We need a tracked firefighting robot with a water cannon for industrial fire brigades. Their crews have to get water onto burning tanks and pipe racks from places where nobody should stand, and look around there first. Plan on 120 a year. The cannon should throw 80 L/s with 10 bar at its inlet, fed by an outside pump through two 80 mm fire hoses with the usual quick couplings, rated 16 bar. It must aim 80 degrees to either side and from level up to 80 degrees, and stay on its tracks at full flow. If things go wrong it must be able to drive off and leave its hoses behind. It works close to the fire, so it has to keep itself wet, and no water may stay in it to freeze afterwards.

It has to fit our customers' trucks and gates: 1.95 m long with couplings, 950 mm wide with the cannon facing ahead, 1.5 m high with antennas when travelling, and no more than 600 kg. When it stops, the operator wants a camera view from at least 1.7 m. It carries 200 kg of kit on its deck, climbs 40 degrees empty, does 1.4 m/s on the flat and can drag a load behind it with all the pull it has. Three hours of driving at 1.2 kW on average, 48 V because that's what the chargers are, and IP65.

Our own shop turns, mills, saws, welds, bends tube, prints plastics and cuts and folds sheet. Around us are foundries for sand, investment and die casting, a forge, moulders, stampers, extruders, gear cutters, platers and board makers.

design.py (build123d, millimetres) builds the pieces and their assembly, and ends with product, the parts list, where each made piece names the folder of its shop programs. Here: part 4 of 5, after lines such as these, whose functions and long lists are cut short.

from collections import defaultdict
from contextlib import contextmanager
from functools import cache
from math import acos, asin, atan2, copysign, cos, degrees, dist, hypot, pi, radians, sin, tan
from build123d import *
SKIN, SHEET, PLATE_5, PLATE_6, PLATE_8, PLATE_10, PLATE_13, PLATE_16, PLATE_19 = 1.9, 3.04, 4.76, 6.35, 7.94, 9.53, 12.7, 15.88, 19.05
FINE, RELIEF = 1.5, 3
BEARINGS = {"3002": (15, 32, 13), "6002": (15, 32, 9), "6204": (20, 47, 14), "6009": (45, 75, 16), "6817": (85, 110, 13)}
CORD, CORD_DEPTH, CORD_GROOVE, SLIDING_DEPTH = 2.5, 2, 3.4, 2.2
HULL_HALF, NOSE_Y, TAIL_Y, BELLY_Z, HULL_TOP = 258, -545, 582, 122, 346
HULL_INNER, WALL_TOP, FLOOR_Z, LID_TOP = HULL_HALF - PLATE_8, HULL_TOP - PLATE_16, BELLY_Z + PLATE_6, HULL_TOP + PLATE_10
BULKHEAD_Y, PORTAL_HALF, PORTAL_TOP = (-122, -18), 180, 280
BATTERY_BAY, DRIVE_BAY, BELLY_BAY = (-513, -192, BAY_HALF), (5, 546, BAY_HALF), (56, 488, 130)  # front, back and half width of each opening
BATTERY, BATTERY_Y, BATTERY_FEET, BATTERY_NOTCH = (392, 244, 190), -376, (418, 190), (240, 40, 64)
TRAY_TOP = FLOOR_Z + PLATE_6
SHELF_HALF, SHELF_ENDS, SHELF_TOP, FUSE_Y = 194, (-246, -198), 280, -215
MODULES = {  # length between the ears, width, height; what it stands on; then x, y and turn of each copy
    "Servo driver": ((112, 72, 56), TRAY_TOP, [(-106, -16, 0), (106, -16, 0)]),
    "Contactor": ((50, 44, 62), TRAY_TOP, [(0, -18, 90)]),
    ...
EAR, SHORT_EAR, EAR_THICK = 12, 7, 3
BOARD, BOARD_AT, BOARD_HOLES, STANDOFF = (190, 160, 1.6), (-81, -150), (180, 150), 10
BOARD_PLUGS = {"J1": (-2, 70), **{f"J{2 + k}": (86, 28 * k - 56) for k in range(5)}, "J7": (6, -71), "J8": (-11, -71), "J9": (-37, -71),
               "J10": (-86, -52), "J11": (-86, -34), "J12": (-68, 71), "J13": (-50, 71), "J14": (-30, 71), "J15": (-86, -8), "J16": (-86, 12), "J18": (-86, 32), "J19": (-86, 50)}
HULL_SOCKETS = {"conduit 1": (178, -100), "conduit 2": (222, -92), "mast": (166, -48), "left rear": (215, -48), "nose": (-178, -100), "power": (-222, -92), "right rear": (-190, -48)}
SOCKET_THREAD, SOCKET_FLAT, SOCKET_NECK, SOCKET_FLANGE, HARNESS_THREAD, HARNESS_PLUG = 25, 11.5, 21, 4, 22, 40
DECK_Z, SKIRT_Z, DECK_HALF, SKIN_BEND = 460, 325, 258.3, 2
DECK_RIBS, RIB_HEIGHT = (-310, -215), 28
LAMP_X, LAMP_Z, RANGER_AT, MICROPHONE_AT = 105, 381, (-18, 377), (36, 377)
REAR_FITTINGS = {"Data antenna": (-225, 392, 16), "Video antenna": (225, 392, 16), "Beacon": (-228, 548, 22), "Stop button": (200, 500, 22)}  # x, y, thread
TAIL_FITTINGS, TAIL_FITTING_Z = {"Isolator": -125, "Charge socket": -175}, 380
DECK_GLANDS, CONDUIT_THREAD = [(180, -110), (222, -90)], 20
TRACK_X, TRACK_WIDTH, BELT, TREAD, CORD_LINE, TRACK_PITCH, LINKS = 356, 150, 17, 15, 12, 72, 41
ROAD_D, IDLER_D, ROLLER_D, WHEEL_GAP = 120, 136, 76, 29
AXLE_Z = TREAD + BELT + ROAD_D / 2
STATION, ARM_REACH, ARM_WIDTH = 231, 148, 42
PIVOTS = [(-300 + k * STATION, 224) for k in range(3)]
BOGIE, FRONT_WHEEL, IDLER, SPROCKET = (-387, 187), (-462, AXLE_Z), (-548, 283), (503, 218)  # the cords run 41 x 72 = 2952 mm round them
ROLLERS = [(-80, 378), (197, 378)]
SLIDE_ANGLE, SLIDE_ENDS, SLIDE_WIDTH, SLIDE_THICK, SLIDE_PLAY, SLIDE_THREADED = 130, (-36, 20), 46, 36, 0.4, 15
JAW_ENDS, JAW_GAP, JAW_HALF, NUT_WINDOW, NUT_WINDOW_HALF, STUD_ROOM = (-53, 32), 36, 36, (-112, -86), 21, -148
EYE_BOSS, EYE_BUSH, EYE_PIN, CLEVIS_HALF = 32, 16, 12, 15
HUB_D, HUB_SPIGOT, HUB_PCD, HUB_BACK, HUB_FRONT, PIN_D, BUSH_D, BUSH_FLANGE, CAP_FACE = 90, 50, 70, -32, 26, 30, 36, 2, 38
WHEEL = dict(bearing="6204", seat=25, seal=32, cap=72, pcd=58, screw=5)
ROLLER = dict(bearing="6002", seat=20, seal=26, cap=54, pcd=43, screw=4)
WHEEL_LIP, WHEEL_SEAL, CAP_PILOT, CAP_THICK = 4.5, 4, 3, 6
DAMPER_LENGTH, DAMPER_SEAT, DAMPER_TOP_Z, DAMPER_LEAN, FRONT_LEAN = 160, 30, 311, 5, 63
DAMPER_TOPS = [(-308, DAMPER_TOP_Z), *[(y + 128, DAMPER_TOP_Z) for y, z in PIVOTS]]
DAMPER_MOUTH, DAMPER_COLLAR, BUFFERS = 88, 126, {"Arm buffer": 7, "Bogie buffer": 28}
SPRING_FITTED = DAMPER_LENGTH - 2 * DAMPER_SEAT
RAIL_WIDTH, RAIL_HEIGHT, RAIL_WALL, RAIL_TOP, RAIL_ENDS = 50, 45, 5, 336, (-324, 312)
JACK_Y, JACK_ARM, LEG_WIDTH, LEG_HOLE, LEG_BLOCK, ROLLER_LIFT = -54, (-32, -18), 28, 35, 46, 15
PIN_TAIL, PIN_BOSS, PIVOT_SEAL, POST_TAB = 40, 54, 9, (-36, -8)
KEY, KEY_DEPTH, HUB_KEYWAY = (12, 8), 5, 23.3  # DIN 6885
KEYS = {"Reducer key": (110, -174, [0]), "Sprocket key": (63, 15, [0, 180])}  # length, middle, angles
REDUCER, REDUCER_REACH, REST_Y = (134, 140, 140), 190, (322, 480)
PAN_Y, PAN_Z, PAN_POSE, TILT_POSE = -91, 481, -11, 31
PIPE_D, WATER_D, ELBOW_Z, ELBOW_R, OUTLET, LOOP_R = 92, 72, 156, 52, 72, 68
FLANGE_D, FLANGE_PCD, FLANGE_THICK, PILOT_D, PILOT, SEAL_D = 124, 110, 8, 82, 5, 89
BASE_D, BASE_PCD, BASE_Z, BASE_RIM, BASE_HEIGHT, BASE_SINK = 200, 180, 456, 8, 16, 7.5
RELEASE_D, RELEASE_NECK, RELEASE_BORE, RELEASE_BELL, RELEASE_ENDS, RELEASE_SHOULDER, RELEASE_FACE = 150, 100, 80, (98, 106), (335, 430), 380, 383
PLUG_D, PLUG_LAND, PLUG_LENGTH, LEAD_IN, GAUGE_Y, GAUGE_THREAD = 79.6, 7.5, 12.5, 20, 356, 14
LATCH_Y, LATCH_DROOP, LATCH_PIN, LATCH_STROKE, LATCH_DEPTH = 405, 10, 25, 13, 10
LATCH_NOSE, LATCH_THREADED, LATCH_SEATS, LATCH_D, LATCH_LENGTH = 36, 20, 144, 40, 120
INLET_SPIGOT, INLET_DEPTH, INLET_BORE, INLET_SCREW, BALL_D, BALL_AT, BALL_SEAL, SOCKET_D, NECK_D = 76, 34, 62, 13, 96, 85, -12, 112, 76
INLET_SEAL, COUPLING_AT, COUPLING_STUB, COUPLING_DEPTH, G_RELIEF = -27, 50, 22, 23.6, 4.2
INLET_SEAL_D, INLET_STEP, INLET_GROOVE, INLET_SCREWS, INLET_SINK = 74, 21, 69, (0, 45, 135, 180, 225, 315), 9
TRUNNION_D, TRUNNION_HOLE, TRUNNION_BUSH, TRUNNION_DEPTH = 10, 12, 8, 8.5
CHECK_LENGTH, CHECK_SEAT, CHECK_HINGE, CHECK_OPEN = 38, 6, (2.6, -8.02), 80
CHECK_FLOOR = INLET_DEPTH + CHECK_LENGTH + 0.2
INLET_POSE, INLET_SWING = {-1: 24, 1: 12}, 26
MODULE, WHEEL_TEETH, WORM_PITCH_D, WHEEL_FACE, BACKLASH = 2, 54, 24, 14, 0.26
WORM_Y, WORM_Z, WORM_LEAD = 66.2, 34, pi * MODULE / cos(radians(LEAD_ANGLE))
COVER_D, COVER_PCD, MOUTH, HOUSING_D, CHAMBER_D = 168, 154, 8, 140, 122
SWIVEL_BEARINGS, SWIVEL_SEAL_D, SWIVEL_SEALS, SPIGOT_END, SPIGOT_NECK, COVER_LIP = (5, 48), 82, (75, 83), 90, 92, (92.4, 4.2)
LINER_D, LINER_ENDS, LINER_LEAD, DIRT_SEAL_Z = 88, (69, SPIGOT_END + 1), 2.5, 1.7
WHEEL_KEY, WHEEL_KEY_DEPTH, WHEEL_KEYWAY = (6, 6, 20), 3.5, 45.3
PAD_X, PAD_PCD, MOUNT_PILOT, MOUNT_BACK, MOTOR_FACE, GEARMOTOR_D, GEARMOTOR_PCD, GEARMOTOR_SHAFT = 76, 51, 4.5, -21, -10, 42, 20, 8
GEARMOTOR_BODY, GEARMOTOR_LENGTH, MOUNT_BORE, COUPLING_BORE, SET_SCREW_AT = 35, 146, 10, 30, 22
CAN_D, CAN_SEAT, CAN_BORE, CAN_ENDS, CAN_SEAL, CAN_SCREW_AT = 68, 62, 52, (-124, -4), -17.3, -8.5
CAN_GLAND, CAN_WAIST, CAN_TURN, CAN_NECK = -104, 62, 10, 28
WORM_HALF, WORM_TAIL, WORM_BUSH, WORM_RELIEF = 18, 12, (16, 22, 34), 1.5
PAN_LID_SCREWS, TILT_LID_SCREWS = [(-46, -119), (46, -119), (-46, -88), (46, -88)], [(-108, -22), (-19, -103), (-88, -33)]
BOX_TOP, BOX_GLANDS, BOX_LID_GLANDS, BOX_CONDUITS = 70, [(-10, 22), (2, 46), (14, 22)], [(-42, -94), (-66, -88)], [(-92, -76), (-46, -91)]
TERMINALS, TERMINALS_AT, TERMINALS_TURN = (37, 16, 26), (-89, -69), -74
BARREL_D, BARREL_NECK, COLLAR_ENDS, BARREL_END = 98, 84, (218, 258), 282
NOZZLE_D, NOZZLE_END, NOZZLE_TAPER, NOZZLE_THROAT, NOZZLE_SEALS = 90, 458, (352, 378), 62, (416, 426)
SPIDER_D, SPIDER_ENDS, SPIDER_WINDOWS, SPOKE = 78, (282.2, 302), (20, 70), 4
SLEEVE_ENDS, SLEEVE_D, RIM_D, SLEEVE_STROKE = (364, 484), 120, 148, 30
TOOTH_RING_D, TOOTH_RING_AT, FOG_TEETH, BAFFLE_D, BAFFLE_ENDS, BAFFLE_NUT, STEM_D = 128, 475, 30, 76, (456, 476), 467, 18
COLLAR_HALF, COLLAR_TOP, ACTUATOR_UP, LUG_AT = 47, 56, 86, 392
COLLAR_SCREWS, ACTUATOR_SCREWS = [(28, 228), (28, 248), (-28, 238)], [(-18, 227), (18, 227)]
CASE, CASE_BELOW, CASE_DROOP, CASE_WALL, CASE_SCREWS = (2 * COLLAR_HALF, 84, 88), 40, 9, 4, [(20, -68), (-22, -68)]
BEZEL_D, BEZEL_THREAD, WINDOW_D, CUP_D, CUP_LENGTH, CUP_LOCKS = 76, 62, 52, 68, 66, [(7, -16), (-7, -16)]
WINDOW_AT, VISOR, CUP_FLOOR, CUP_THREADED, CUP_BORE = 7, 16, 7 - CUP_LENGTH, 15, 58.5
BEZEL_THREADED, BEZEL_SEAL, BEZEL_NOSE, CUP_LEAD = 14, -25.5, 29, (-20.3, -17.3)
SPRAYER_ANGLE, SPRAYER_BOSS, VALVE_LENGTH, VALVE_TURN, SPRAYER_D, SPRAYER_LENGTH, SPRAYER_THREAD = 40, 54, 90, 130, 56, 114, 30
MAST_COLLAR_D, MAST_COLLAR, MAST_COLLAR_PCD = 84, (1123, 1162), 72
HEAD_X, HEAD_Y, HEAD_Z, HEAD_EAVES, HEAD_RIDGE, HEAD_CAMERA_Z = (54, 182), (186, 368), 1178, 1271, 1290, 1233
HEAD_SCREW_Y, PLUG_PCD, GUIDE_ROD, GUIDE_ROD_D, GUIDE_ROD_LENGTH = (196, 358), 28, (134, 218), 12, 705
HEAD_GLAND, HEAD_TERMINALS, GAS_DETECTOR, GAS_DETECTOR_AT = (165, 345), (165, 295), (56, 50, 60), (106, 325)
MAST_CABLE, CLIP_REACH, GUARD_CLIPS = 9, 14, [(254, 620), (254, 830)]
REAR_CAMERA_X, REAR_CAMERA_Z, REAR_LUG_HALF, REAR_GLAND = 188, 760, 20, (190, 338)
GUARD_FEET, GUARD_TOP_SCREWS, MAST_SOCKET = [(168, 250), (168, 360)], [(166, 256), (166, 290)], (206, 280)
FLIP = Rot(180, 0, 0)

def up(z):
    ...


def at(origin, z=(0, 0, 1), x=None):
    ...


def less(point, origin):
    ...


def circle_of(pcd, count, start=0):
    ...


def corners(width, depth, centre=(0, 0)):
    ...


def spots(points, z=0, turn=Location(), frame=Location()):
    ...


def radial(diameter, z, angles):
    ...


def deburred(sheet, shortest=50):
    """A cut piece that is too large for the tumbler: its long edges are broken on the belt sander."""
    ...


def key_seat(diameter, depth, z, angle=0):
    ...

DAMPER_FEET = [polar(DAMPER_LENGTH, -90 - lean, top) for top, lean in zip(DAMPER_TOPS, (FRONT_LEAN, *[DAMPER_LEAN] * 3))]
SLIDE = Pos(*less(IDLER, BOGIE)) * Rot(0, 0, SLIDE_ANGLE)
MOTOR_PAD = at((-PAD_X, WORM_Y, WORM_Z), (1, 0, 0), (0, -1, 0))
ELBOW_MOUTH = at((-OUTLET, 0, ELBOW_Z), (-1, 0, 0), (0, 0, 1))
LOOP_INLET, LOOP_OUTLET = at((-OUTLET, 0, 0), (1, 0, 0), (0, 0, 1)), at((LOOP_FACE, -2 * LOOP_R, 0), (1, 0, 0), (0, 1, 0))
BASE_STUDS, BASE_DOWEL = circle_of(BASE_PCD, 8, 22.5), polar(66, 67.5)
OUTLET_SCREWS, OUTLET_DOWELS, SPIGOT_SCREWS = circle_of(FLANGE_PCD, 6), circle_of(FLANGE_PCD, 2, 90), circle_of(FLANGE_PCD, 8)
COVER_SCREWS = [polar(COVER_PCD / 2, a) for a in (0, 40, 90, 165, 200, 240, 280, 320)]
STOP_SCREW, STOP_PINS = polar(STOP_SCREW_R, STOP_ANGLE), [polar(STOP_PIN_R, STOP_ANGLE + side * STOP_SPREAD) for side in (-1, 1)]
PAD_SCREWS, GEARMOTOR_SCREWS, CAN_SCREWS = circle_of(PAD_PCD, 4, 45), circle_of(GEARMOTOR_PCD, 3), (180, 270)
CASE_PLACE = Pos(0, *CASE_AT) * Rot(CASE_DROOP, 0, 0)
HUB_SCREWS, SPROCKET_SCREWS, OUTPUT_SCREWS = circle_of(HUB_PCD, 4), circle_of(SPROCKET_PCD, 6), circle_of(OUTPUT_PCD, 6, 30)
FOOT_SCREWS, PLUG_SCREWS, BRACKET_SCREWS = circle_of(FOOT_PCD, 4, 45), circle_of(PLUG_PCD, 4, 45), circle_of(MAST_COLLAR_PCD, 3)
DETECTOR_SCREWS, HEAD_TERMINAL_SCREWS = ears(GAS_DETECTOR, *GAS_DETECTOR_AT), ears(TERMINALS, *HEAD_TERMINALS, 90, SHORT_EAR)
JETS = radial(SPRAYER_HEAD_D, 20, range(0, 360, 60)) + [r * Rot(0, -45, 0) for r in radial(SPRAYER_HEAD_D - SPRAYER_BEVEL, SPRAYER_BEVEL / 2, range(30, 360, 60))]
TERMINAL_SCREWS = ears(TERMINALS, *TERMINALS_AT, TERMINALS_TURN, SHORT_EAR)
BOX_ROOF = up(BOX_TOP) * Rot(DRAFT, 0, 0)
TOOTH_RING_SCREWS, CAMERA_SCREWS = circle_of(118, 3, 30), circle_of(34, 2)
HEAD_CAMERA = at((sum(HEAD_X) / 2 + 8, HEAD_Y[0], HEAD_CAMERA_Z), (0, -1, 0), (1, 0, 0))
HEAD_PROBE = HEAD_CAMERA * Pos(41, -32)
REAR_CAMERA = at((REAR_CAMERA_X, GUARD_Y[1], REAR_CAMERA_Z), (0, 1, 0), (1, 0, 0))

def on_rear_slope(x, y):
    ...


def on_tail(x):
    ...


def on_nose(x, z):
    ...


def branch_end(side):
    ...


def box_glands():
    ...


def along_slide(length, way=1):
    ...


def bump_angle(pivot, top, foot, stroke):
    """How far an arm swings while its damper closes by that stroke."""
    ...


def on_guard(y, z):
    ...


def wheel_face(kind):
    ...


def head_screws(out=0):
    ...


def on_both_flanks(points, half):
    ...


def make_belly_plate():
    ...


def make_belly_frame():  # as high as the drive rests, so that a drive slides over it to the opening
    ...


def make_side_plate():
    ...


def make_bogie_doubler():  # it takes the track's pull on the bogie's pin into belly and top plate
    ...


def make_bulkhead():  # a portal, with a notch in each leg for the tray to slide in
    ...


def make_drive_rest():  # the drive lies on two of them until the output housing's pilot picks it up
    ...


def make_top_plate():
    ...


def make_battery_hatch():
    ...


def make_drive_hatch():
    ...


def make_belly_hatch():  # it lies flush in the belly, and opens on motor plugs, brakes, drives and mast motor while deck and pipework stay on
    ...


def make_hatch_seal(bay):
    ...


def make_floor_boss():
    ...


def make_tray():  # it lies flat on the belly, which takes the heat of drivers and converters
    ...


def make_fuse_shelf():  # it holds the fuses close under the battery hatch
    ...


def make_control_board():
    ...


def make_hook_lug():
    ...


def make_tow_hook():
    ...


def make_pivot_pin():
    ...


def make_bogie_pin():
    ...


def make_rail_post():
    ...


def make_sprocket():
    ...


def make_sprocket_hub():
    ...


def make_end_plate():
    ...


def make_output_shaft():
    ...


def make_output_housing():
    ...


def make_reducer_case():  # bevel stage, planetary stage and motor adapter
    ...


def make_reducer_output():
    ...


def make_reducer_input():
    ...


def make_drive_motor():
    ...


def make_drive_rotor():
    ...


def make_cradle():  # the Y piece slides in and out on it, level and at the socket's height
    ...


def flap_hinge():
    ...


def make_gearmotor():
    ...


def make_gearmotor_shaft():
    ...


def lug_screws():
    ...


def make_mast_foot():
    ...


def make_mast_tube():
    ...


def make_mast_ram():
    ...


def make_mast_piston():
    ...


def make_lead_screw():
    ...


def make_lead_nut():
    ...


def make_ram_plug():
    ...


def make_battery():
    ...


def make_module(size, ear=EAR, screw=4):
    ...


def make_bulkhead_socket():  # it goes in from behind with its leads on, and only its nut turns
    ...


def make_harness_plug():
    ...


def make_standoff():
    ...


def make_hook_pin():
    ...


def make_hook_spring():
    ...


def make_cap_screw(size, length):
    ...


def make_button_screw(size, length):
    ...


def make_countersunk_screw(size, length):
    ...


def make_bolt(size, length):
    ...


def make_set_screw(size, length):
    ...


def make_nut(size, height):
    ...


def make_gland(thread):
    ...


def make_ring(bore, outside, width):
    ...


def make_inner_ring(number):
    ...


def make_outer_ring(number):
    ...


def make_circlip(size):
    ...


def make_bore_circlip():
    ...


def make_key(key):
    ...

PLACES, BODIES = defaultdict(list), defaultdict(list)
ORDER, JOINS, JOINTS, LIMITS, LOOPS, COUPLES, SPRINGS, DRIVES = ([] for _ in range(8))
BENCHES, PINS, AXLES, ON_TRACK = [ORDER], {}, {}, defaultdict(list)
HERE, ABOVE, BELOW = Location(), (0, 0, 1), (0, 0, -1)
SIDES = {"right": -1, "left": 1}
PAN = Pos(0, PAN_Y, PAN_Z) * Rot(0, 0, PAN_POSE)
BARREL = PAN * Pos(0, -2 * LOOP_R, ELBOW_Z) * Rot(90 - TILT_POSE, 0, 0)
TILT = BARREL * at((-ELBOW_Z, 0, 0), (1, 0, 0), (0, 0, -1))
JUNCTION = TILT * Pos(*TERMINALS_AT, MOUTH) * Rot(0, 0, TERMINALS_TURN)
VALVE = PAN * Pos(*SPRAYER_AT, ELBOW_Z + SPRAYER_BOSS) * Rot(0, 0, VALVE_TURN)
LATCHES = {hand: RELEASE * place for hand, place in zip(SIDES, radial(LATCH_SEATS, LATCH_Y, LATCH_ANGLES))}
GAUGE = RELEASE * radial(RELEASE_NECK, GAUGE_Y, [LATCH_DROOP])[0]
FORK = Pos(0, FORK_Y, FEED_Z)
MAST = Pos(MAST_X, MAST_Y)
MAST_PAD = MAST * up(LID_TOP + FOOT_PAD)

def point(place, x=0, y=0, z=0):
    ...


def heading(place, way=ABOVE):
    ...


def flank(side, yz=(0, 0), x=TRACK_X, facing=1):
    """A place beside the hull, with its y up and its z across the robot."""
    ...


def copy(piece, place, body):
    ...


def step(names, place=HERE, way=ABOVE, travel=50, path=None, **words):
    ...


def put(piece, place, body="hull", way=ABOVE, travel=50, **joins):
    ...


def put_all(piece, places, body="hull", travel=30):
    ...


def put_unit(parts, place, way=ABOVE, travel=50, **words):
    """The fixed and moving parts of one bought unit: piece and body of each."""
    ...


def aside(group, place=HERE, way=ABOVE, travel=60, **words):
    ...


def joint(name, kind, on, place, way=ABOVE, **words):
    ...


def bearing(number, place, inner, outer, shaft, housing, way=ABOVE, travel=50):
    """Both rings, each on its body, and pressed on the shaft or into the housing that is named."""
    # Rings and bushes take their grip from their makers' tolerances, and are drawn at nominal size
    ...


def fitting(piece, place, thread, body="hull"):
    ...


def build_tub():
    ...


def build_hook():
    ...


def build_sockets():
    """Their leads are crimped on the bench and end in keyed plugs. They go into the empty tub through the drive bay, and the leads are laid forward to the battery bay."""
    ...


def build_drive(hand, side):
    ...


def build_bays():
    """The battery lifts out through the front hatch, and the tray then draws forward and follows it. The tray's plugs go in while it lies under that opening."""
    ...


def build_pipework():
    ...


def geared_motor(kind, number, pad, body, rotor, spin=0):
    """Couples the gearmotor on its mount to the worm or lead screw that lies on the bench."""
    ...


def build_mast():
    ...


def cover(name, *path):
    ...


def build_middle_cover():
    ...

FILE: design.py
def build_end_covers():
    lamps = [on_nose(side * LAMP_X, LAMP_Z) for side in SIDES.values()]
    with cover("Deck", (0, -440, 0)) as sheet:
        for y in DECK_RIBS:
            put("Deck rib", at((0, y, DECK_Z - SKIN), (0, -1, 0), (1, 0, 0)), way=(0, -1, 0), travel=150, weld=sheet)
        with aside("lamp panel"):  # its nuts are welded on, so that lamps and sensors unscrew from outside
            panel = put("Lamp panel", HERE, weld=sheet)
            for place, thread in zip([*lamps, on_nose(*RANGER_AT), on_nose(*MICROPHONE_AT)], (32, 32, 22, 16)):
                put(f"Weld nut M{thread}", place * up(-SKIN) * FLIP, weld=panel)
        put("Nose ramp", HERE, weld=[sheet, panel])
        for place in lamps:
            put_unit([("Headlamp", "hull"), ("Lamp lens", "hull")], place)
        put("Range sensor", on_nose(*RANGER_AT))
        put("Microphone", on_nose(*MICROPHONE_AT))
    with cover("Tail", (0, 0, 170), (0, 400, 0)) as sheet:
        put("Release hood", HERE, weld=sheet)
        for foot in GUARD_FEET:
            put("Clinch nut", on_rear_slope(*foot) * up(-SKIN) * FLIP, press=sheet)
        for piece, (x, y, thread) in REAR_FITTINGS.items():
            fitting(piece, on_rear_slope(x, y), thread)
        for piece, x in TAIL_FITTINGS.items():
            fitting(piece, on_tail(x), 22)
        fitting("Gland M12", on_rear_slope(*REAR_GLAND), 12)
        put("Bulkhead socket", on_rear_slope(*MAST_SOCKET) * up(-SKIN), way=BELOW)
        put("Panel nut M25", on_rear_slope(*MAST_SOCKET))
    put("Harness plug", on_rear_slope(*MAST_SOCKET) * up(SOCKET_NECK - SKIN))


def wheel_pair(name, piece, cap, kind, side, centre, on):
    bore, outside, width = BEARINGS[kind["bearing"]]
    shaft = AXLES[side, centre]
    for which, facing in (("outer", side), ("inner", -side)):
        place = flank(side, centre, facing=facing) * up(WHEEL_GAP)
        body = joint(f"{name} {which}", "hinge", on, place, (0, 0, facing))
        with aside(body, place):
            wheel = put(piece, place, body)
            put(f"Lip seal {kind['seat']}", place, body, BELOW, press=wheel)
            for k in range(2):
                bearing(kind["bearing"], place * up(WHEEL_LIP + k * width), on, body, None, wheel)
        put(f"Circlip {bore}", place * up(WHEEL_LIP + 2 * width + 0.1), on, snap=shaft)
        put(cap, place * up(wheel_face(kind)), body)
        put_all(f"Button screw M{kind['screw']}x12", spots(circle_of(kind["pcd"], 4), wheel_face(kind) + CAP_THICK, frame=place), body)
        ON_TRACK[side].append((body, wheel))


def coil_over(arm, side, top, foot, buffer, stroke):
    place = at((side * TRACK_X, *top), (0, *less(foot, top)), (1, 0, 0))
    tube = joint(f"{arm} damper", "hinge", "hull", place, (1, 0, 0))
    rod = joint(f"{arm} damper rod", "slide", tube, place, BELOW, range=[0, stroke])
    with aside(tube, place, BELOW):
        cylinder = put("Damper body", place, tube)
        put("Damper sleeve", flank(side, top) * up(RAIL_WALL - RAIL_WIDTH / 2))
        spring = put("Coil spring", place * up(DAMPER_SEAT), travel=70)
        with aside(rod, place, travel=80):
            piston = put("Damper rod", place, rod)
            pad = put(buffer, place * up(DAMPER_COLLAR) * FLIP, rod, travel=70, press=piston)
    put("Shoulder screw", flank(side, foot, facing=side) * up(CLEVIS_HALF), rod)
    put("Lock nut M10", flank(side, foot, facing=-side) * up(CLEVIS_HALF), rod)
    LOOPS.append({"between": [rod, arm], "at": point(flank(side, foot)), "axis": [1, 0, 0]})
    SPRINGS.append({"copy": spring, "from": [tube, point(place, z=DAMPER_SEAT)], "to": [rod, point(place, z=DAMPER_SEAT + SPRING_FITTED)]})
    return [pad, cylinder]


def build_tensioner(body, side):
    """The lower nut drives stud and slide outward, and the upper one locks them."""
    flat = flank(side, BOGIE)
    for length, way in zip(NUT_WINDOW, (1, -1)):
        put("Nut M12", flat * along_slide(length, way), body, (0, 1, 0))
    with aside(f"{body} slide", flat * SLIDE, (1, 0, 0), 170):
        slide = put("Idler slide", flat * SLIDE, body)
        AXLES[side, IDLER] = put("Wheel axle", flank(side, IDLER), body, BELOW, 90, press=slide)
        put("Stud M12x110", flat * along_slide(SLIDE_ENDS[0] + 12), body, BELOW)


def build_running_gear(hand, side):
    for k, pivot in enumerate([BOGIE, *PIVOTS]):
        flat, out = flank(side, pivot), flank(side, pivot, facing=side)
        buffer = "Arm buffer" if k else "Bogie buffer"
        stroke = DAMPER_COLLAR - DAMPER_MOUTH - BUFFERS[buffer]
        bump = bump_angle(pivot, DAMPER_TOPS[k], DAMPER_FEET[k], stroke)
        body = joint(f"{hand} arm {k}" if k else f"{hand} bogie", "hinge", "hull", flat, ABOVE if k else BELOW, range=[0, bump])
        wheels = [(f"road wheel {k + 1}", "Road wheel", (pivot[0] + ARM_REACH, AXLE_Z))] if k else [("road wheel 1", "Road wheel", FRONT_WHEEL), ("idler", "Idler wheel", IDLER)]
        put("Pivot seal", out * up(HUB_BACK - PIVOT_SEAL), travel=80, press=PINS[side, pivot])
        with aside(body, out, travel=120):
            plate = put("Swing arm" if k else "Bogie plate", flat, body)
            put("Eye bush", flank(side, DAMPER_FEET[k]) * up(-9), body, press=plate)
            centre = wheels[0][2]
            AXLES[side, centre] = put("Wheel axle", flank(side, centre, facing=side), body, BELOW, 90, press=plate)
            if not k:
                build_tensioner(body, side)
            hub = put("Pivot hub", out, body, BELOW)
            for place in (out * up(HUB_BACK) * FLIP, out * up(HUB_FRONT)):
                put("Pivot bush", place, body, press=hub)
            LIMITS.append({"joint": body, "at": bump, "between": coil_over(body, side, DAMPER_TOPS[k], DAMPER_FEET[k], buffer, stroke)})
            for name, piece, centre in wheels:
                wheel_pair(f"{hand} {name}", piece, "Wheel cap", WHEEL, side, centre, body)
        put("Circlip 30", out * up(HUB_FRONT + BUSH_FLANGE + 0.3), snap=PINS[side, pivot])
        put("Pivot cap", out, body)
        put_all("Cap screw M6x55", spots(HUB_SCREWS, CAP_FACE - 5, frame=out), body, 60)
    with aside(f"{hand} rail"):
        rail = put("Rail", at((side * TRACK_X, 0, RAIL_TOP), BELOW, (0, 1, 0)))
        for k, centre in enumerate(ROLLERS):
            jack, clamp = Pos(side * TRACK_X, centre[0] + JACK_Y, RAIL_TOP) * Rot(0, 0, 90), flank(side, (centre[0], DAMPER_TOP_Z), facing=side)
            put("Carrier guide", Pos(side * TRACK_X, centre[0], RAIL_TOP), weld=rail)
            with aside(f"{hand} carrier {k + 1}", travel=70):
                carrier = put("Roller carrier", flank(side, centre))
                AXLES[side, centre] = put("Roller axle", flank(side, centre, facing=side), way=BELOW, travel=80, press=carrier)
                put("Thin nut M10", jack * up(centre[1] + JACK_ARM[1] - RAIL_TOP))
                put("Bolt M10x50", jack * up(50))
                wheel_pair(f"{hand} top roller {k + 1}", "Top roller", "Roller cap", ROLLER, side, centre, "hull")
            for turn in (HERE, Rot(0, 180, 0)):
                put("Carrier spacer", clamp * turn * up(PLATE_19 / 2), way=(0, -1, 0))
            put("Bolt M10x70", clamp * up(RAIL_WIDTH / 2), travel=80)
            put("Lock nut M10", clamp * FLIP * up(RAIL_WIDTH / 2))
    put_all("Bolt M10x70", [flank(side, top, facing=side) * up(RAIL_WIDTH / 2) for top in DAMPER_TOPS], travel=80)
    track = copy("Track", flank(side), "hull")
    BENCHES[-1].append({"put": [track], "in_place": "wound"})
    COUPLES.extend({"follows": body, "drive": f"{hand} sprocket", "between": [wheel, f"Sprocket-{1 + (side > 0)}"], "belt": track} for body, wheel in ON_TRACK[side])


def build_swivel(name, on, frame, turned, screws, **words):
    """The housing travels round a worm wheel that is keyed to the spigot."""
    fixed, pad = frame * Rot(0, 0, 90 - turned), frame * MOTOR_PAD
    body = joint(name, "hinge", on, frame, **words)
    rotor = joint(f"{name} worm", "hinge", body, pad)
    spin = -turned * WHEEL_TEETH
    housing = put(f"{name.title()} body", frame, body)
    put("Worm bush", pad * up(PAD_X + WORM_BUSH[1]), body, BELOW, 120, press=housing)
    put("Swivel liner", frame, body, BELOW, 100, press=housing)
    with aside(f"{name} spigot", frame, BELOW, 100):
        spigot = put("Swivel spigot", fixed, on)
        put("O-ring 88x2.5", frame * up(DIRT_SEAL_Z), on)  # it keeps spray and grit from the lower bearing
        cover = put("Swivel cover", frame, body, travel=100)
        bearing("6817", frame * up(SWIVEL_BEARINGS[0]), on, body, spigot, cover, travel=100)
        put("Worm wheel key", fixed * key_seat(BEARINGS["6817"][0], WHEEL_KEY_DEPTH, WORM_Z), on)
        wheel = put("Worm wheel", fixed * up(WORM_Z), on, travel=80)
        bearing("6817", frame * up(SWIVEL_BEARINGS[1]), on, body, spigot, housing)
        put("Circlip 85", frame * up(SWIVEL_BEARINGS[1] + BEARINGS["6817"][2]), on, snap=spigot)
        for z in SWIVEL_SEALS:
            put("O-ring 77x2.5", frame * up(z), on)
    put_all("Cap screw M5x16", spots(COVER_SCREWS, turn=FLIP, frame=frame), body)
    with aside(f"{name} worm", pad, BELOW, 120, lead=WORM_LEAD, at=point(pad)):
        worm = put("Worm", pad * Rot(0, 0, spin), rotor)
        motor = geared_motor("Gearmotor", "3002", pad, body, rotor, spin)
    put_all("Cap screw M4x30", spots(PAD_SCREWS, MOUNT_BACK, FLIP, pad), body)
    put("O-ring 58x2.5", pad * up(CAN_SEAL), body, BELOW, 160)
    put("Motor can", pad, body, BELOW, 160)
    put_all("Button screw with thread lock M4x8", [pad * r for r in radial(CAN_D, CAN_SCREW_AT, CAN_SCREWS)], body, 14)
    put("Can neck", can_neck(frame), body, travel=10)
    put("Gland M16", can_neck(frame) * up(CAN_NECK), body, travel=10)
    put("O-ring 57x2", pad * up(CAN_ENDS[0] - RELIEF / 2), body, BELOW)
    put("Can cap", pad, body, BELOW)
    with aside(f"{name} lid", frame, BELOW):
        put(f"{name.title()} box lid", frame * up(MOUTH), body)
        if name == "tilt":
            put("Terminal block", JUNCTION, body)
            put_all("Cap screw with nylon patch M3x8", spots(TERMINAL_SCREWS, MOUTH + EAR_THICK, frame=frame), body)
    put_all("Countersunk screw M4x12", spots(screws, MOUTH - PLATE_5, FLIP, frame), body)
    COUPLES.append({"follows": rotor, "drive": body, "ratio": -WHEEL_TEETH * words.get("way", ABOVE)[2], "between": [worm, wheel]})
    DRIVES.append({"joint": body, "by": motor, "rated": 120, "peak": 170, "speed": 9})


def can_neck(frame):
    return frame * MOTOR_PAD * radial(CAN_WAIST, CAN_GLAND, [CAN_TURN])[0]


def build_camera(place, wall, body, name, path):
    with aside(f"{name} bezel", place):
        bezel = put("Camera bezel", place, body)
        put("Camera window", place * up(WINDOW_AT), body, BELOW, glue=bezel)
        put("O-ring 55x2", place * up(BEZEL_SEAL), body, BELOW)
    cup = place * up(-wall)
    with aside(f"{name} cup", place, path=path):
        put("Camera cup", cup, body)
        put("Camera module", cup * up(CUP_FLOOR), body, travel=70)
        put_all("Cap screw M3x12", spots(CAMERA_SCREWS, -CUP_LENGTH, FLIP, cup), body)
        put("Gland M12", cup * up(-CUP_LENGTH) * FLIP, body)


def build_nozzle():
    sleeve = joint("nozzle sleeve", "slide", "tilt", BARREL * up(SLEEVE_ENDS[0]), range=[0, SLEEVE_STROKE])
    put("O-ring 83x2.5", BARREL * up(OUTLET - 1), "tilt")
    put("Barrel", BARREL, "tilt")
    put_all("Cap screw M6x20", spots(OUTLET_SCREWS, OUTLET + FLANGE_THICK, frame=BARREL), "tilt")
    put("Camera collar", BARREL, "tilt", travel=70)
    with aside("nozzle body", BARREL):
        put("Nozzle body", BARREL, "tilt")
        with aside("baffle stem", BARREL, BELOW, 240):
            put("Baffle stem", BARREL, "tilt")
            put("Spider", BARREL, "tilt", BELOW)
            put("Cap nut M12", BARREL * up(SPIDER_ENDS[0]) * FLIP, "tilt")
        put("O-ring 78x2.5", BARREL * up(BARREL_END + CORD_DEPTH / 2), "tilt", BELOW)
    for z in NOZZLE_SEALS:
        put("O-ring 85x2.5", BARREL * up(z), "tilt", travel=80)
    with aside("sleeve", BARREL, travel=130):
        put("Nozzle sleeve", BARREL, sleeve)
        put("Tooth ring", BARREL * up(TOOTH_RING_AT), sleeve)
        put_all("Cap screw M3x10", spots(TOOTH_RING_SCREWS, TOOTH_RING_AT + PLATE_5, frame=BARREL), sleeve)
        put("Sleeve lug", BARREL, sleeve, (0, 1, 0))
        put_all("Cap screw M4x45", [BARREL * s for s in lug_screws()], sleeve, 50)
    put("Baffle", BARREL, "tilt")
    put("Lock nut M12", BARREL * up(BAFFLE_NUT), "tilt")
    actuator = [copy("Nozzle actuator", BARREL, "tilt"), copy("Nozzle actuator rod", BARREL * Pos(0, ACTUATOR_UP), sleeve)]
    step(actuator, BARREL, path=[(0, 0, -26), (0, 80, 0)])
    put_all("Cap screw M5x12", [BARREL * at((x, COLLAR_TOP + 5, z), (0, 1, 0)) for x, z in ACTUATOR_SCREWS], "tilt")
    put("Nut M8", BARREL * Pos(0, ACTUATOR_UP, LUG_AT + PLATE_13), sleeve, travel=15)
    DRIVES.append({"joint": sleeve, "by": actuator, "rated": 800, "peak": 1000, "speed": 6})
    with aside("aiming camera", BARREL, (0, -1, 0), 100):
        put("Camera case", BARREL * CASE_PLACE, "tilt")
        build_camera(BARREL * CASE_PLACE, CASE_WALL, "tilt", "aiming camera", [(0, 0, -100)])
        put_all("Set screw M6x12", [BARREL * CASE_PLACE * s for s in on_both_flanks(CUP_LOCKS, CUP_D / 2 + 11.7)], "tilt")  # they keep the camera's horizon level
        for side in SIDES.values():
            put("Camera plate", BARREL * flank(side, x=COLLAR_HALF + SHEET / 2), "tilt", (0, 0, side))
        put_all("Button screw with thread lock M5x10", [BARREL * CASE_PLACE * s for s in on_both_flanks(CASE_SCREWS, COLLAR_HALF + SHEET)], "tilt")
    put_all("Button screw with thread lock M5x10", [BARREL * s for s in on_both_flanks(COLLAR_SCREWS, COLLAR_HALF + SHEET)], "tilt", 14)

def build_monitor():
    base, bend = Pos(0, PAN_Y, BASE_Z), PAN * up(ELBOW_Z)
    put("Dowel 6x16", base * Pos(*BASE_DOWEL, -10), press="Riser flange-1")
    put_all("Stud M8x25", spots(BASE_STUDS, BASE_RIM + 7.5, frame=base))
    put("O-ring 83x2.5", base * up(-1))
    # A dry line, a lost reading, a lost radio link and the stop button all send it back to park. No valve shuts the jet, since 80 L/s would hammer the hoses.
    with aside("pan swivel"):
        build_swivel("pan", "hull", PAN, PAN_POSE, PAN_LID_SCREWS, range=[-90 - PAN_POSE, 90 - PAN_POSE])
        put("Cap screw M8x12", PAN * Pos(*STOP_SCREW) * FLIP, "pan")  # its head meets a pin in the base flange 3.5 deg past each end of pan
        put("O-ring 83x2.5", base * up(BASE_HEIGHT - 1), way=BELOW)
        put("Clamp ring", base, way=BELOW)
        with aside("base flange", base, BELOW):
            flange = put("Base flange", base)
            for place in spots(STOP_PINS, frame=base):
                put("Dowel 8x24", place, press=flange)
        put_all("Cap screw M6x16", spots(SPIGOT_SCREWS, BASE_SINK, FLIP, base))
    for x, y in BASE_STUDS:
        put("Nut M8", base * Pos(x, y, BASE_RIM), path=[(0, 0, 8), (x / 2, y / 2, 0)])
    put("O-ring 83x2.5", PAN * ELBOW_MOUTH * up(-1), "pan")
    for place in spots(OUTLET_DOWELS, -9, frame=PAN * ELBOW_MOUTH):
        put("Dowel 6x16", place, "pan", press="Pan body-1")
    put("Return bend", bend, "pan", (-1, 0, 0))
    for x, y in OUTLET_SCREWS:
        put("Cap screw M6x20", PAN * ELBOW_MOUTH * Pos(x, y, FLANGE_THICK), "pan", path=[(0, 0, 23), (copysign(72, x) - x, 0, 0), (0, 160, 0)])
    put("O-ring 83x2.5", bend * LOOP_OUTLET * up(-1), "pan")
    with aside("tilt swivel", TILT, path=[(0, 0, 18), (-120, -40, 0)]):
        build_swivel("tilt", "pan", TILT, -TILT_POSE, TILT_LID_SCREWS, way=BELOW, range=[-5 - TILT_POSE, 90 - TILT_POSE])
        put_all("Stud M6x22", spots(SPIGOT_SCREWS[1:], -14.5, FLIP, bend * LOOP_OUTLET), "pan")
        put_all("Gland M12", [TILT * g for g in box_glands()], "tilt", 12)
        put_all("Brass gland M12", spots(BOX_LID_GLANDS, MOUTH - PLATE_5, FLIP, TILT), "tilt", 12)
        put_all("Gland M20", spots(BOX_CONDUITS, frame=TILT * BOX_ROOF), "tilt", 12)
    for x, y in SPIGOT_SCREWS[1:]:
        put("Nut M6", bend * LOOP_OUTLET * Pos(x, y, -FLANGE_THICK) * FLIP, "pan", path=[(0, 0, 7), (0, -0.6 * y, 0.1), (-150, 0, 0)])
    put_unit([("Curtain valve", "pan"), ("Valve coil", "pan")], VALVE)
    put("Thin nut M12", VALVE * at((100, 0, 48), (1, 0, 0)), "pan")
    put("Sprayer body", VALVE * up(VALVE_LENGTH), "pan")
    head = VALVE * up(VALVE_LENGTH + SPRAYER_LENGTH)
    with aside("sprayer head"):
        put("Sprayer head", head, "pan")
        put_all("Spray nozzle", [head * jet for jet in JETS], "pan", 10)
    build_nozzle()


def build_head():
    with aside("cable guard"):
        guard = put("Cable guard", HERE)
        put("Guard front", HERE, way=(0, -1, 0), weld=guard)
        put("Camera lug", REAR_CAMERA, weld=guard)
        fitting("Rear camera", REAR_CAMERA, 22)
        for clip in GUARD_CLIPS:
            put("Clinch nut", on_guard(*clip) * up(-SKIN) * FLIP, press=guard)
            put("Cable clip", on_guard(*clip))
            put("Button screw with thread lock M5x8", on_guard(*clip) * up(2))
    put_all("Button screw with thread lock M5x8", [on_rear_slope(*foot) * up(SKIN) for foot in GUARD_FEET])
    put("Mast bracket", up(MAST_COLLAR[1]))
    put_all("Button screw with thread lock M4x10", spots(BRACKET_SCREWS, MAST_COLLAR[1] + PLATE_5, frame=MAST))
    put_all("Button screw with thread lock M5x8", spots(GUARD_TOP_SCREWS, MAST_COLLAR[1] - SKIN, FLIP))
    floor = HEAD_Z + PLATE_10
    with aside("head base", travel=GUIDE_ROD_LENGTH + 10):
        put("Head base", up(HEAD_Z), "mast")
        put("Guide rod", Pos(*GUIDE_ROD, HEAD_Z), "mast", BELOW)
        put("Cap screw M5x20", Pos(*GUIDE_ROD, floor), "mast")
        put("Gas detector", Pos(*GAS_DETECTOR_AT, floor), "mast")
        put("Terminal block", Pos(*HEAD_TERMINALS, floor) * Rot(0, 0, 90), "mast")
        put_all("Cap screw with nylon patch M4x8", spots(DETECTOR_SCREWS, floor + EAR_THICK), "mast")
        put_all("Cap screw with nylon patch M3x8", spots(HEAD_TERMINAL_SCREWS, floor + EAR_THICK), "mast")
        put("Gland M16", Pos(*HEAD_GLAND, HEAD_Z) * FLIP, "mast")
    put_all("Cap screw M5x20", spots(PLUG_SCREWS, floor, frame=MAST), "mast")
    with aside("head hood", travel=120):
        hood = put("Head hood", HERE, "mast")
        for side, x in zip(SIDES.values(), HEAD_X):
            put("Head cheek", at((x, sum(HEAD_Y) / 2, 0), (side, 0, 0), (0, side, 0)), "mast", weld=hood)
        put("Head back", at((sum(HEAD_X) / 2, HEAD_Y[1], HEAD_Z), (0, 1, 0), (-1, 0, 0)), "mast", weld=hood)
        fitting("Temperature probe", HEAD_PROBE, 12, "mast")
        build_camera(HEAD_CAMERA, SKIN, "mast", "mast camera", [(0, 0, -32), (0, -110, 0)])
    put_all("Button screw with thread lock M4x10", head_screws(SKIN), "mast")


def build_inlets():
    body = joint("hose drop", "slide", "hull", FORK, (0, 1, 0), range=[0, TAIL_Y - RELEASE_FACE + PLUG_LENGTH], comes_out=True, after={f"{hand} hose latch": LATCH_STROKE for hand in SIDES})
    with aside("inlets", way=(0, 1, 0), travel=260):
        put("Y piece", FORK, body)
        for hand, side in SIDES.items():
            end = FORK * branch_end(side)
            ball = end * up(BALL_AT) * Rot(INLET_POSE[side], 0, 0)
            swivel = joint(f"{hand} inlet", "hinge", body, ball, (1, 0, 0), range=[-INLET_SWING - INLET_POSE[side], INLET_SWING - INLET_POSE[side]])
            check = end * up(CHECK_LENGTH - CHECK_FLOOR)
            valve = [copy("Check valve", check, body)]
            for k, flap in enumerate((check, check * Rot(0, 0, 180)), 1):
                valve.append(copy("Check flap", flap, joint(f"{hand} flap {k}", "hinge", body, flap * flap_hinge(), range=[0, CHECK_OPEN], holds_by="load")))
            step(valve, end, travel=80)
            with aside(swivel, end):
                put("Inlet socket", end, body)
                put("O-ring 70x2.5", end * up(INLET_SEAL), body, BELOW)
                put("O-ring 92x3.5", end * up(BALL_AT + BALL_SEAL), body)
                with aside(f"{hand} ball", end, travel=80):
                    seat = put("Inlet ball", ball * Rot(0, 0, 90), swivel)
                    for place in radial(BALL_D - 2 * TRUNNION_DEPTH, 0, (0, 180)):  # the bushes swing under the water's thrust and the hose's drag
                        put("Trunnion bush", ball * place, swivel, press=seat)
                put_all("Trunnion screw", [end * r for r in radial(SOCKET_D, BALL_AT, (0, 180))], body)
                with aside(f"{hand} coupling", ball):
                    put("Hose coupling", ball * up(COUPLING_AT), swivel)
                    put("Coupling gasket", ball * up(COUPLING_AT + COUPLING_DEPTH) * FLIP, swivel)
            put_all("Set screw M8x12", [end * r for r in radial(INLET_GROOVE + 24, -INLET_SCREW, INLET_SCREWS)], body)


def build_robot():
    # Screws, studs, plain nuts and the nozzle's thread go in with thread lock, except where a nylon patch spares a plastic case; threads in the waterway take pipe sealant
    # Sealant lies under the output housings, mast foot, glands, sockets, can necks, swivel covers, motor mounts and box lids, and on each screw that enters the tub or a camera
    # Swivel liners are pressed in with retaining compound on their upper land, and their weep holes are blown through
    # O-rings go in with silicone grease, and the worm gears with gear grease; heat paste lies under the tray, its modules and the brake resistors
    build_tub()
    build_hook()
    build_sockets()
    for hand, side in SIDES.items():
        build_drive(hand, side)
    build_bays()
    build_mast()
    build_pipework()
    build_middle_cover()
    for hand, side in SIDES.items():
        build_running_gear(hand, side)
    build_monitor()
    build_end_covers()
    build_head()


def wiring():
    pale, dark, orange = "#dcdcdc plastic", "black rubber", "orange rubber"
    aft, ahead, left, right = (0, 1, 0), (0, -1, 0), (1, 0, 0), (-1, 0, 0)
    cables = []

    def cable(diameter, finish, *points):
        cables.append({"d": diameter, "finish": finish, "through": list(points)})

    def via(x, y, z, way=None, body="hull", frame=HERE):
        return [body, point(frame, x, y, z)] + ([heading(frame, way)] if way else [])

    def on_barrel(x, y, z, way=None):
        return via(x, y, z, way, "tilt", BARREL)

    def terminal(name, x, y, way, number=0, drop=0):
        size, floor, copies = MODULES[name]
        return via(copies[number][0] + x, copies[number][1] + y, floor + size[2] - drop, way)

    def fuse(name, x, end):
        return terminal(name, x, end * MODULES[name][0][1] / 2, aft, drop=12)

    def pole(x):
        return via(x, BATTERY_Y + BATTERY[1] / 2 - BATTERY_NOTCH[1], SHELF_TOP + 14, aft)

    def plug(reference, way=ABOVE):
        return via(*BOARD_PLUGS[reference], BOARD[2], way, frame=Pos(*BOARD_AT, TRAY_TOP + STANDOFF))

    def to_socket(diameter, start, name, x=0, y=0):
        """From the tray, under the bulkheads' beams and up to the pins of a socket."""
        (x0, _, _), (x1, y1) = start[1], HULL_SOCKETS[name]
        side = copysign(1, x1 - x0)
        cable(diameter, dark, start, via(min(x1 - side * min(abs(x1 - x0) / 2, 70), PORTAL_HALF - 12), y1 + y, 250 - side * x), via(x1 + x, y1 + y, WALL_TOP - SOCKET_FLANGE, ABOVE))

    def harness(name, x=0, y=0):
        return via(x, y, SOCKET_NECK + HARNESS_PLUG, ABOVE, frame=Pos(*HULL_SOCKETS[name], WALL_TOP))

    # Battery, fuses, contactors and track drives. Leads to the tray and the belly hatch have 450 mm to spare for drawing them out, and are drawn taut
    for name, diameter, x, offset in (("Main fuse", 12, 10, 14), ("Charge fuse", 9, 89, 14), ("Switch fuse", 5, 112, -14)):
        cable(diameter, orange, pole(x), via(x, BATTERY_Y + BATTERY[1] / 2 - 4, SHELF_TOP + 14, aft), fuse(name, offset, -1))
    cable(12, orange, terminal("Main fuse", -32, 0, right, drop=12), terminal("Battery contactor", 25, 0, right, drop=38))
    cable(6, orange, terminal("Battery contactor", -25, 0, right, drop=42), terminal("Converter fuse", 20, 0, right, drop=10))
    cable(12, orange, terminal("Battery contactor", 14, 20, aft, drop=44), via(-52, -124, 258, aft), terminal("Contactor", -8, -12, BELOW))
    cable(4, dark, plug("J7"), via(-50, -110, 230, (0.4, 1, 0.2)), terminal("Contactor", 12, -12, BELOW))  # two cores, to the contactor's coil
    cable(4, dark, pole(-100), terminal("Battery contactor", -12, -20, aft, drop=42))
    cable(12, dark, pole(42), via(42, -196, SHELF_TOP + 14, aft), via(54, -124, 256, aft), terminal("Servo driver", -40, -24, BELOW, 1))
    cable(9, dark, terminal("Servo driver", -40, -4, ABOVE, 1), via(0, -8, 250, right), terminal("Servo driver", 40, -4, BELOW))
    motor_box = SPROCKET[0] - REDUCER_REACH - 210
    for number, side in enumerate(SIDES.values()):
        cable(9, orange, terminal("Contactor", side * 22, 12, (side, 0, 0), drop=24), terminal("Servo driver", -side * 56, 10, (side, 0, 0), number, 18))
        for diameter, finish, offset in ((9, orange, -17), (9, orange, -7), (9, orange, 3), (5, dark, 11), (6, dark, 18)):
            cable(diameter, finish, terminal("Servo driver", -side * (14 + offset), 36, aft, number, 10), via(side * (HULL_INNER - REDUCER[0] / 2 - 75), motor_box, SPROCKET[1] + offset, aft))
        cable(4, dark, plug(f"J{10 + number}"), via(-100, -140 + 8 * number, 216, (1, 0.7, 0)), terminal("Servo driver", -side * 20, -28, BELOW, number))
        cable(6, dark, terminal("Servo driver", -side * 40, 36, aft, number, 30), terminal("Brake resistor", side * 16, -MODULES["Brake resistor"][0][0] / 2, aft, number, 12))
    # Converters and radios
    cable(6, orange, fuse("Converter fuse", 10, 1), via(-40, -156, 240, left), terminal("Converter 24 V", -36, -26, BELOW))
    cable(6, dark, terminal("Servo driver", 10, -26, ABOVE, 1), via(116, -64, 214, ahead), terminal("Converter 24 V", 4, 14, BELOW))
    cable(4, dark, terminal("Converter 24 V", -44, -20, ABOVE), via(64, -144, 206, ahead), terminal("Converter 12 V", 12, 22, BELOW))
    cable(8, dark, terminal("Converter 24 V", -36, 20, ABOVE), via(-4, -80, 220, right), plug("J1", BELOW))
    cable(4, dark, terminal("Converter 12 V", -16, 20, ABOVE), via(-60, -124, 200, (-1, 0.5, 0)), plug("J12", BELOW))
    cable(4, dark, terminal("Data radio", -20, 10, ABOVE), via(-20, -130, 208, (-1, 0.45, 0)), plug("J13", BELOW))
    cable(4, dark, terminal("Converter 12 V", 16, -22, ABOVE), via(108, -212, 190, left), terminal("Video radio", -16, -22, BELOW))
    # Inside the tub, to the sealed sockets in its top
    for diameter, reference, *socket in ((7, "J2", "conduit 1", -4), (5, "J4", "conduit 1", 4), (7, "J3", "conduit 2", -4, 3), (5, "J8", "conduit 2", 4, 3), (5, "J16", "mast", -4), (4, "J14", "left rear", -6), (4, "J18", "left rear"), (4, "J19", "left rear", 0, 6),
                                         (5, "J6", "left rear", 6), (5, "J6", "right rear", 6), (4, "J9", "right rear"), (4, "J9", "nose", -6), (4, "J15", "nose")):
        to_socket(diameter, plug(reference), *socket)
    for k, socket in enumerate((("nose", 6), ("mast", 4), ("left rear", -3, -6), ("left rear", 3, -6), ("conduit 2", 0, -5))):
        to_socket(3, terminal("Video radio", 7 * k - 20, 24, ABOVE), *socket)
    to_socket(4, terminal("Data radio", 0, 24, ABOVE), "right rear", -6)
    for start, diameter, y in ((fuse("Charge fuse", -10, 1), 9, -2), (fuse("Switch fuse", -10, 1), 5, 7), (terminal("Battery contactor", -14, 20, aft, drop=44), 4, -10)):
        x, middle = HULL_SOCKETS["power"]
        cable(diameter, dark, start, via(start[1][0] - 10, -134, 268, (-0.4, 1, -0.2)), via(x + 60, middle + y, 276, right), via(x, middle + y, WALL_TOP - SOCKET_FLANGE, ABOVE))
    # Under the deck, from the moulded plugs to what the covers carry
    for name, socket, side, x in (("Data antenna", "right rear", -1, 0), ("Video antenna", "left rear", 1, 0), ("Beacon", "right rear", -1, 5), ("Stop button", "left rear", 1, 5)):
        foot, depth = on_rear_slope(*REAR_FITTINGS[name][:2]), 22 if name == "Stop button" else 12
        beside_latch = [via(side * 245, LATCH_Y, 390, aft)] * bool(x)
        cable(4, dark, harness(socket, side * x), via(side * (224 + x), 0, 420, aft), *beside_latch, via(0, -22, -depth - 20, aft, frame=foot), via(0, 0, -depth, ABOVE, frame=foot))
    for name, diameter, socket, side, x in (("Isolator", 5, "power", -1, -5), ("Charge socket", 9, "power", -1, 3)):
        cable(diameter, dark, harness(socket, side * x), via(side * (222 + 1.2 * x), -10, 432, aft), *[via(side * (222 + 1.2 * x), y, 376, aft) for y in (300, LATCH_Y + 10)], via(0, 0, -22, ABOVE, frame=on_tail(TAIL_FITTINGS[name])))
    cable(4, dark, harness("left rear", 0, -5), via(208, -4, 424, aft), via(190, 200, 388, aft), via(190, 306, 390, aft), *[via(0, 0, z, ABOVE, frame=on_rear_slope(*REAR_GLAND)) for z in (-12, 26)],
          via(0, 24, -46, (0, -1, 0), frame=REAR_CAMERA), via(0, 0, -22, ABOVE, frame=REAR_CAMERA))
    for (hand, place), side in zip(LATCHES.items(), SIDES.values()):
        cable(5, dark, harness(f"{hand} rear", -side * 5), via(side * 190, 4, 416, aft), via(-LATCH_D / 2, 0, LATCH_LENGTH - 20, left, frame=place))
    cable(4, dark, harness("left rear", 0, 5), via(198, 10, 410, aft), via(176, 310, 400, aft), via(0, 0, 60, BELOW, frame=GAUGE))
    nose = [(on_nose(-LAMP_X, LAMP_Z), 26), (on_nose(*RANGER_AT), 22), (on_nose(*MICROPHONE_AT), 20), (on_nose(LAMP_X, LAMP_Z), 26)]
    for k, ((place, depth), pin) in enumerate(zip(nose, corners(6, 6))):
        cable(4, dark, harness("nose", *pin), via(6 * k - 184, -140, 414, ahead), *[via(0, 0, z - depth, ABOVE, frame=place) for z in (-40, 0)])
    cable(7, dark, plug("J5"), via(24, -70, 212, aft), via(24, 200, 212, aft), via(-GEARMOTOR_BODY / 2, 0, MOTOR_FACE - GEARMOTOR_LENGTH + 12, left, frame=MAST_PAD))
    in_head = lambda y, way, z=TERMINALS[2]: via(0, y, z, way, "mast", Pos(*HEAD_TERMINALS, HEAD_Z + PLATE_10))
    deck_socket = on_rear_slope(*MAST_SOCKET) * up(-SKIN)
    cable(MAST_CABLE, dark, harness("mast"), via(168, -6, 430, aft), via(206, 226, 388, aft), via(0, 0, -SOCKET_FLANGE, ABOVE, frame=deck_socket))
    cable(MAST_CABLE, dark, via(0, 0, SOCKET_NECK + HARNESS_PLUG, ABOVE, frame=deck_socket), *[via(CLIP_REACH, y, MAST_CABLE / 2 + 1.2, ahead, frame=on_guard(*clip)) for clip, y in zip(GUARD_CLIPS, (10, -30))],
          via(160, 268, 888, aft), via(165, 296, 860, BELOW), via(165, 290, 520, BELOW, "mast"), via(165, 318, 492, aft, "mast"),
          *[via(*HEAD_GLAND, z, ABOVE, "mast") for z in (520, HEAD_Z - 25, HEAD_Z + 40)], in_head(28, ahead, 60), in_head(4, BELOW))
    cable(5, dark, in_head(-4, ABOVE), via(0, 0, -SKIN - CUP_LENGTH - 24, ABOVE, "mast", HEAD_CAMERA), via(0, 0, CUP_FLOOR - SKIN + 6, ABOVE, "mast", HEAD_CAMERA))
    cable(4, dark, in_head(-9, ABOVE), via(0, 0, -60, ABOVE, "mast", HEAD_PROBE), via(0, 0, -16, ABOVE, "mast", HEAD_PROBE))
    cable(4, dark, in_head(0, ABOVE), via(GAS_DETECTOR_AT[0] + GAS_DETECTOR[0] / 2, 310, HEAD_Z + 50, right, "mast"))
    # A multicore cable runs in each of two conduits from the deck to the tilt box, with slack for all of pan and tilt, and leads from its terminals
    terminals = lambda x, y=0, z=TERMINALS[2]: via(x, y, z, None, "tilt", JUNCTION)
    on_pan = lambda *points: [via(*p, None, "pan", PAN) for p in points]
    sweeps = [[via(188, -92, 573), via(148, -125, 636), *on_pan((118, -82, 138), (118, -144, 72), (69, -198, 40), (4, -224, 68))],
              [via(219, -78, 594), via(161, -138, 649), *on_pan((119, -100, 153), (114, -166, 84), (61, -228, 55), (14, -272, 96))]]
    for k, ((x, y), entry) in enumerate(zip(DECK_GLANDS, spots(BOX_CONDUITS[::-1], frame=TILT * BOX_ROOF))):
        conduit = [via(x, y, DECK_Z + 26, ABOVE), *sweeps[k], via(0, 0, 26, BELOW, "tilt", entry)]
        cable(18, pale, *conduit)
        cable(10, dark, harness(f"conduit {k + 1}"), via(x, y, DECK_Z - 8, ABOVE), *conduit, via(0, 0, -10, BELOW, "tilt", entry), terminals(10 - 14 * k))
    leads = [[terminals(x, -8, 14) if k in (0, 2) else terminals(x), *[via(0, 0, z, ABOVE, "tilt", TILT * g) for z in (-11, 22)]]
             for k, (x, g) in enumerate(zip((-9, -4, 9, 10, 4), box_glands() + spots(BOX_LID_GLANDS, MOUTH - PLATE_5, FLIP)))]
    motor = lambda body, frame: [via(0, 0, CAN_NECK + z, BELOW, body, can_neck(frame)) for z in (25, -10)]
    for body, frame in (("pan", PAN), ("tilt", TILT)):  # the sheath ends in the can's neck, and the single cores run on beside the motor to its plug
        can, plug_at = frame * MOTOR_PAD * Rot(0, 0, CAN_TURN), MOTOR_FACE - GEARMOTOR_LENGTH
        cable(3, dark, motor(body, frame)[-1], *[via(x, 0, z, way, body, can) for x, z, way in ((31, CAN_GLAND + 2, right), (21, CAN_GLAND - 9, BELOW), (21, plug_at, BELOW), (11, plug_at - 10, right), (1, plug_at, ABOVE))])
    cable(7, pale, *leads[0], on_barrel(-122, -52, 176), on_barrel(-92, 10, 200), on_barrel(-62, 62, 214), on_barrel(-24, 78, 254, left))
    cable(7, pale, *leads[2], on_barrel(-130, -104, 164), on_barrel(-126, -106, 200), on_barrel(-132, -68, 198), *motor("tilt", TILT))
    cable(7, pale, *leads[1], on_barrel(-92, -72, 184), on_barrel(-50, -78, 184), on_barrel(-14, -104, 196), *[via(0, 0, z - CASE_WALL, ABOVE, "tilt", BARREL * CASE_PLACE) for z in (-CUP_LENGTH - 22, CUP_FLOOR + 6)])
    cable(7, pale, *leads[3], *on_pan((-234, -232, 58), (-267, -176, 44), (-215, -103, 35)), *motor("pan", PAN))
    cable(6, dark, *leads[4], via(-210, -190, 92, None, "pan", PAN), via(-200, -110, 92, None, "pan", PAN), via(-185, -60, 130, ABOVE, "pan", PAN), via(-186, -58, 176, ABOVE, "pan", PAN),
          via(-226, -32, 214, None, "pan", PAN), via(72, -9, 2, aft, "pan", VALVE))
    return cables


def copies(name, piece):
    return [place * piece for place in PLACES[name]]


if __name__ == "__main__":
    build_robot()
    assembly = Compound(children=[
        *copies("Belly plate", make_belly_plate()),  # Belly plate
        *copies("Drive rest", make_drive_rest()),  # Drive rest
        *copies("Bulkhead", make_bulkhead()),  # Bulkhead
        *copies("Side plate", deburred(make_side_plate())),  # Side plate
        *copies("Bogie doubler", make_bogie_doubler()),  # Bogie doubler
        *copies("Top plate", deburred(make_top_plate())),  # Top plate
        *copies("Bogie pin", make_bogie_pin()),  # Bogie pin
        *copies("Pivot pin", make_pivot_pin()),  # Pivot pin
        *copies("Rail post", make_rail_post()),  # Rail post
        *copies("Hook lug", make_hook_lug()),  # Hook lug
        *copies("Tow hook", make_tow_hook()),  # Tow hook
        *copies("Hook pin", make_hook_pin()),  # Hook pin
        *copies("Hook spring", make_hook_spring()),  # Hook spring
        *copies("Circlip 20", make_circlip(20)),  # Circlip 20
        *copies("Reducer case", make_reducer_case()),  # Reducer case
        *copies("Reducer output", make_reducer_output()),  # Reducer output
        *copies("Reducer input", make_reducer_input()),  # Reducer input
        *copies("Drive motor", make_drive_motor()),  # Drive motor
        *copies("Drive rotor", make_drive_rotor()),  # Drive rotor
        *copies("Cap screw M8x25", make_cap_screw(8, 25)),  # Cap screw M8x25
        *copies("Output housing", make_output_housing()),  # Output housing
        *copies("Output shaft", make_output_shaft()),  # Output shaft
        *copies("Bearing 6009 inner ring", make_inner_ring("6009")),  # Bearing 6009 inner ring
        *copies("Bearing 6009 outer ring", make_outer_ring("6009")),  # Bearing 6009 outer ring
        *copies("Bore circlip", make_bore_circlip()),  # Bore circlip
        *copies("Shaft seal", make_ring(45, 62, 8)),  # Shaft seal
        *copies("Reducer key", make_key((*KEY, KEYS["Reducer key"][0]))),  # Reducer key
        *copies("Sprocket key", make_key((*KEY, KEYS["Sprocket key"][0]))),  # Sprocket key
        *copies("Cap screw M8x35", make_cap_screw(8, 35)),  # Cap screw M8x35
        *copies("Sprocket hub", make_sprocket_hub()),  # Sprocket hub
        *copies("Sprocket", make_sprocket()),  # Sprocket
        *copies("Button screw M8x25", make_button_screw(8, 25)),  # Button screw M8x25
        *copies("End plate", make_end_plate()),  # End plate
        *copies("Bolt with thread lock M16x30", make_bolt(16, 30)),  # Bolt with thread lock M16x30
        *copies("Battery hatch", make_battery_hatch()),  # Battery hatch
        *copies("Floor boss", make_floor_boss()),  # Floor boss
        *copies("Battery hatch seal", make_hatch_seal(BATTERY_BAY)),  # Battery hatch seal
        *copies("Battery", make_battery()),  # Battery
        *copies("Cap screw M6x14", make_cap_screw(6, 14)),  # Cap screw M6x14
        *copies("Cap screw M6x16", make_cap_screw(6, 16)),  # Cap screw M6x16
        *copies("Drive hatch", make_drive_hatch()),  # Drive hatch
        *copies("Drive hatch seal", make_hatch_seal(DRIVE_BAY)),  # Drive hatch seal
        *copies("Belly frame", make_belly_frame()),  # Belly frame
        *copies("Belly hatch", make_belly_hatch()),  # Belly hatch
        *copies("Belly hatch seal", make_hatch_seal(BELLY_BAY)),  # Belly hatch seal
        *copies("Countersunk screw M6x16", make_countersunk_screw(6, 16)),  # Countersunk screw M6x16
        *copies("Cradle", make_cradle()),  # Cradle
        *copies("Tray", make_tray()),  # Tray
        *copies("Fuse shelf", make_fuse_shelf()),  # Fuse shelf
        *copies("Servo driver", make_module(MODULES["Servo driver"][0])),  # Servo driver
        *copies("Cap screw with nylon patch M4x8", make_cap_screw(4, 8)),  # Cap screw with nylon patch M4x8
        *copies("Contactor", make_module(MODULES["Contactor"][0])),  # Contactor
        *copies("Battery contactor", make_module(MODULES["Battery contactor"][0])),  # Battery contactor
        *copies("Main fuse", make_module(MODULES["Main fuse"][0])),  # Main fuse
        *copies("Converter fuse", make_module(MODULES["Converter fuse"][0])),  # Converter fuse
        *copies("Charge fuse", make_module(MODULES["Charge fuse"][0])),  # Charge fuse
        *copies("Switch fuse", make_module(MODULES["Switch fuse"][0])),  # Switch fuse
        *copies("Converter 24 V", make_module(MODULES["Converter 24 V"][0])),  # Converter 24 V
        *copies("Converter 12 V", make_module(MODULES["Converter 12 V"][0])),  # Converter 12 V
        *copies("Data radio", make_module(MODULES["Data radio"][0])),  # Data radio
        *copies("Video radio", make_module(MODULES["Video radio"][0])),  # Video radio
        *copies("Brake resistor", make_module(MODULES["Brake resistor"][0])),  # Brake resistor
        *copies("Standoff", make_standoff()),  # Standoff
        *copies("Control board", make_control_board()),  # Control board
        *copies("Cap screw M3x8", make_cap_screw(3, 8)),  # Cap screw M3x8
        *copies("Bulkhead socket", make_bulkhead_socket()),  # Bulkhead socket
        *copies("Harness plug", make_harness_plug()),  # Harness plug
        *copies("Gland M20", make_gland(CONDUIT_THREAD)),  # Gland M20
        *copies("Panel nut M20", make_nut(20, 4)),  # Panel nut M20
        *copies("Mast foot", make_mast_foot()),  # Mast foot
        *copies("Mast tube", make_mast_tube()),  # Mast tube
        *copies("Mast ram", make_mast_ram()),  # Mast ram
        *copies("Ram plug", make_ram_plug()),  # Ram plug
        *copies("Mast piston", make_mast_piston()),  # Mast piston
        *copies("Button screw M4x12", make_button_screw(4, 12)),  # Button screw M4x12
        *copies("Lead nut", make_lead_nut()),  # Lead nut
        *copies("Set screw M8x12", make_set_screw(8, 12)),  # Set screw M8x12
        *copies("Lead screw", make_lead_screw()),  # Lead screw
        *copies("Bearing 6002 inner ring", make_inner_ring("6002")),  # Bearing 6002 inner ring
        *copies("Bearing 6002 outer ring", make_outer_ring("6002")),  # Bearing 6002 outer ring
        *copies("Circlip 15", make_circlip(15)),  # Circlip 15
        *copies("Mast gearmotor", make_gearmotor()),  # Mast gearmotor
        *copies("Mast gearmotor shaft", make_gearmotor_shaft()),  # Mast gearmotor shaft
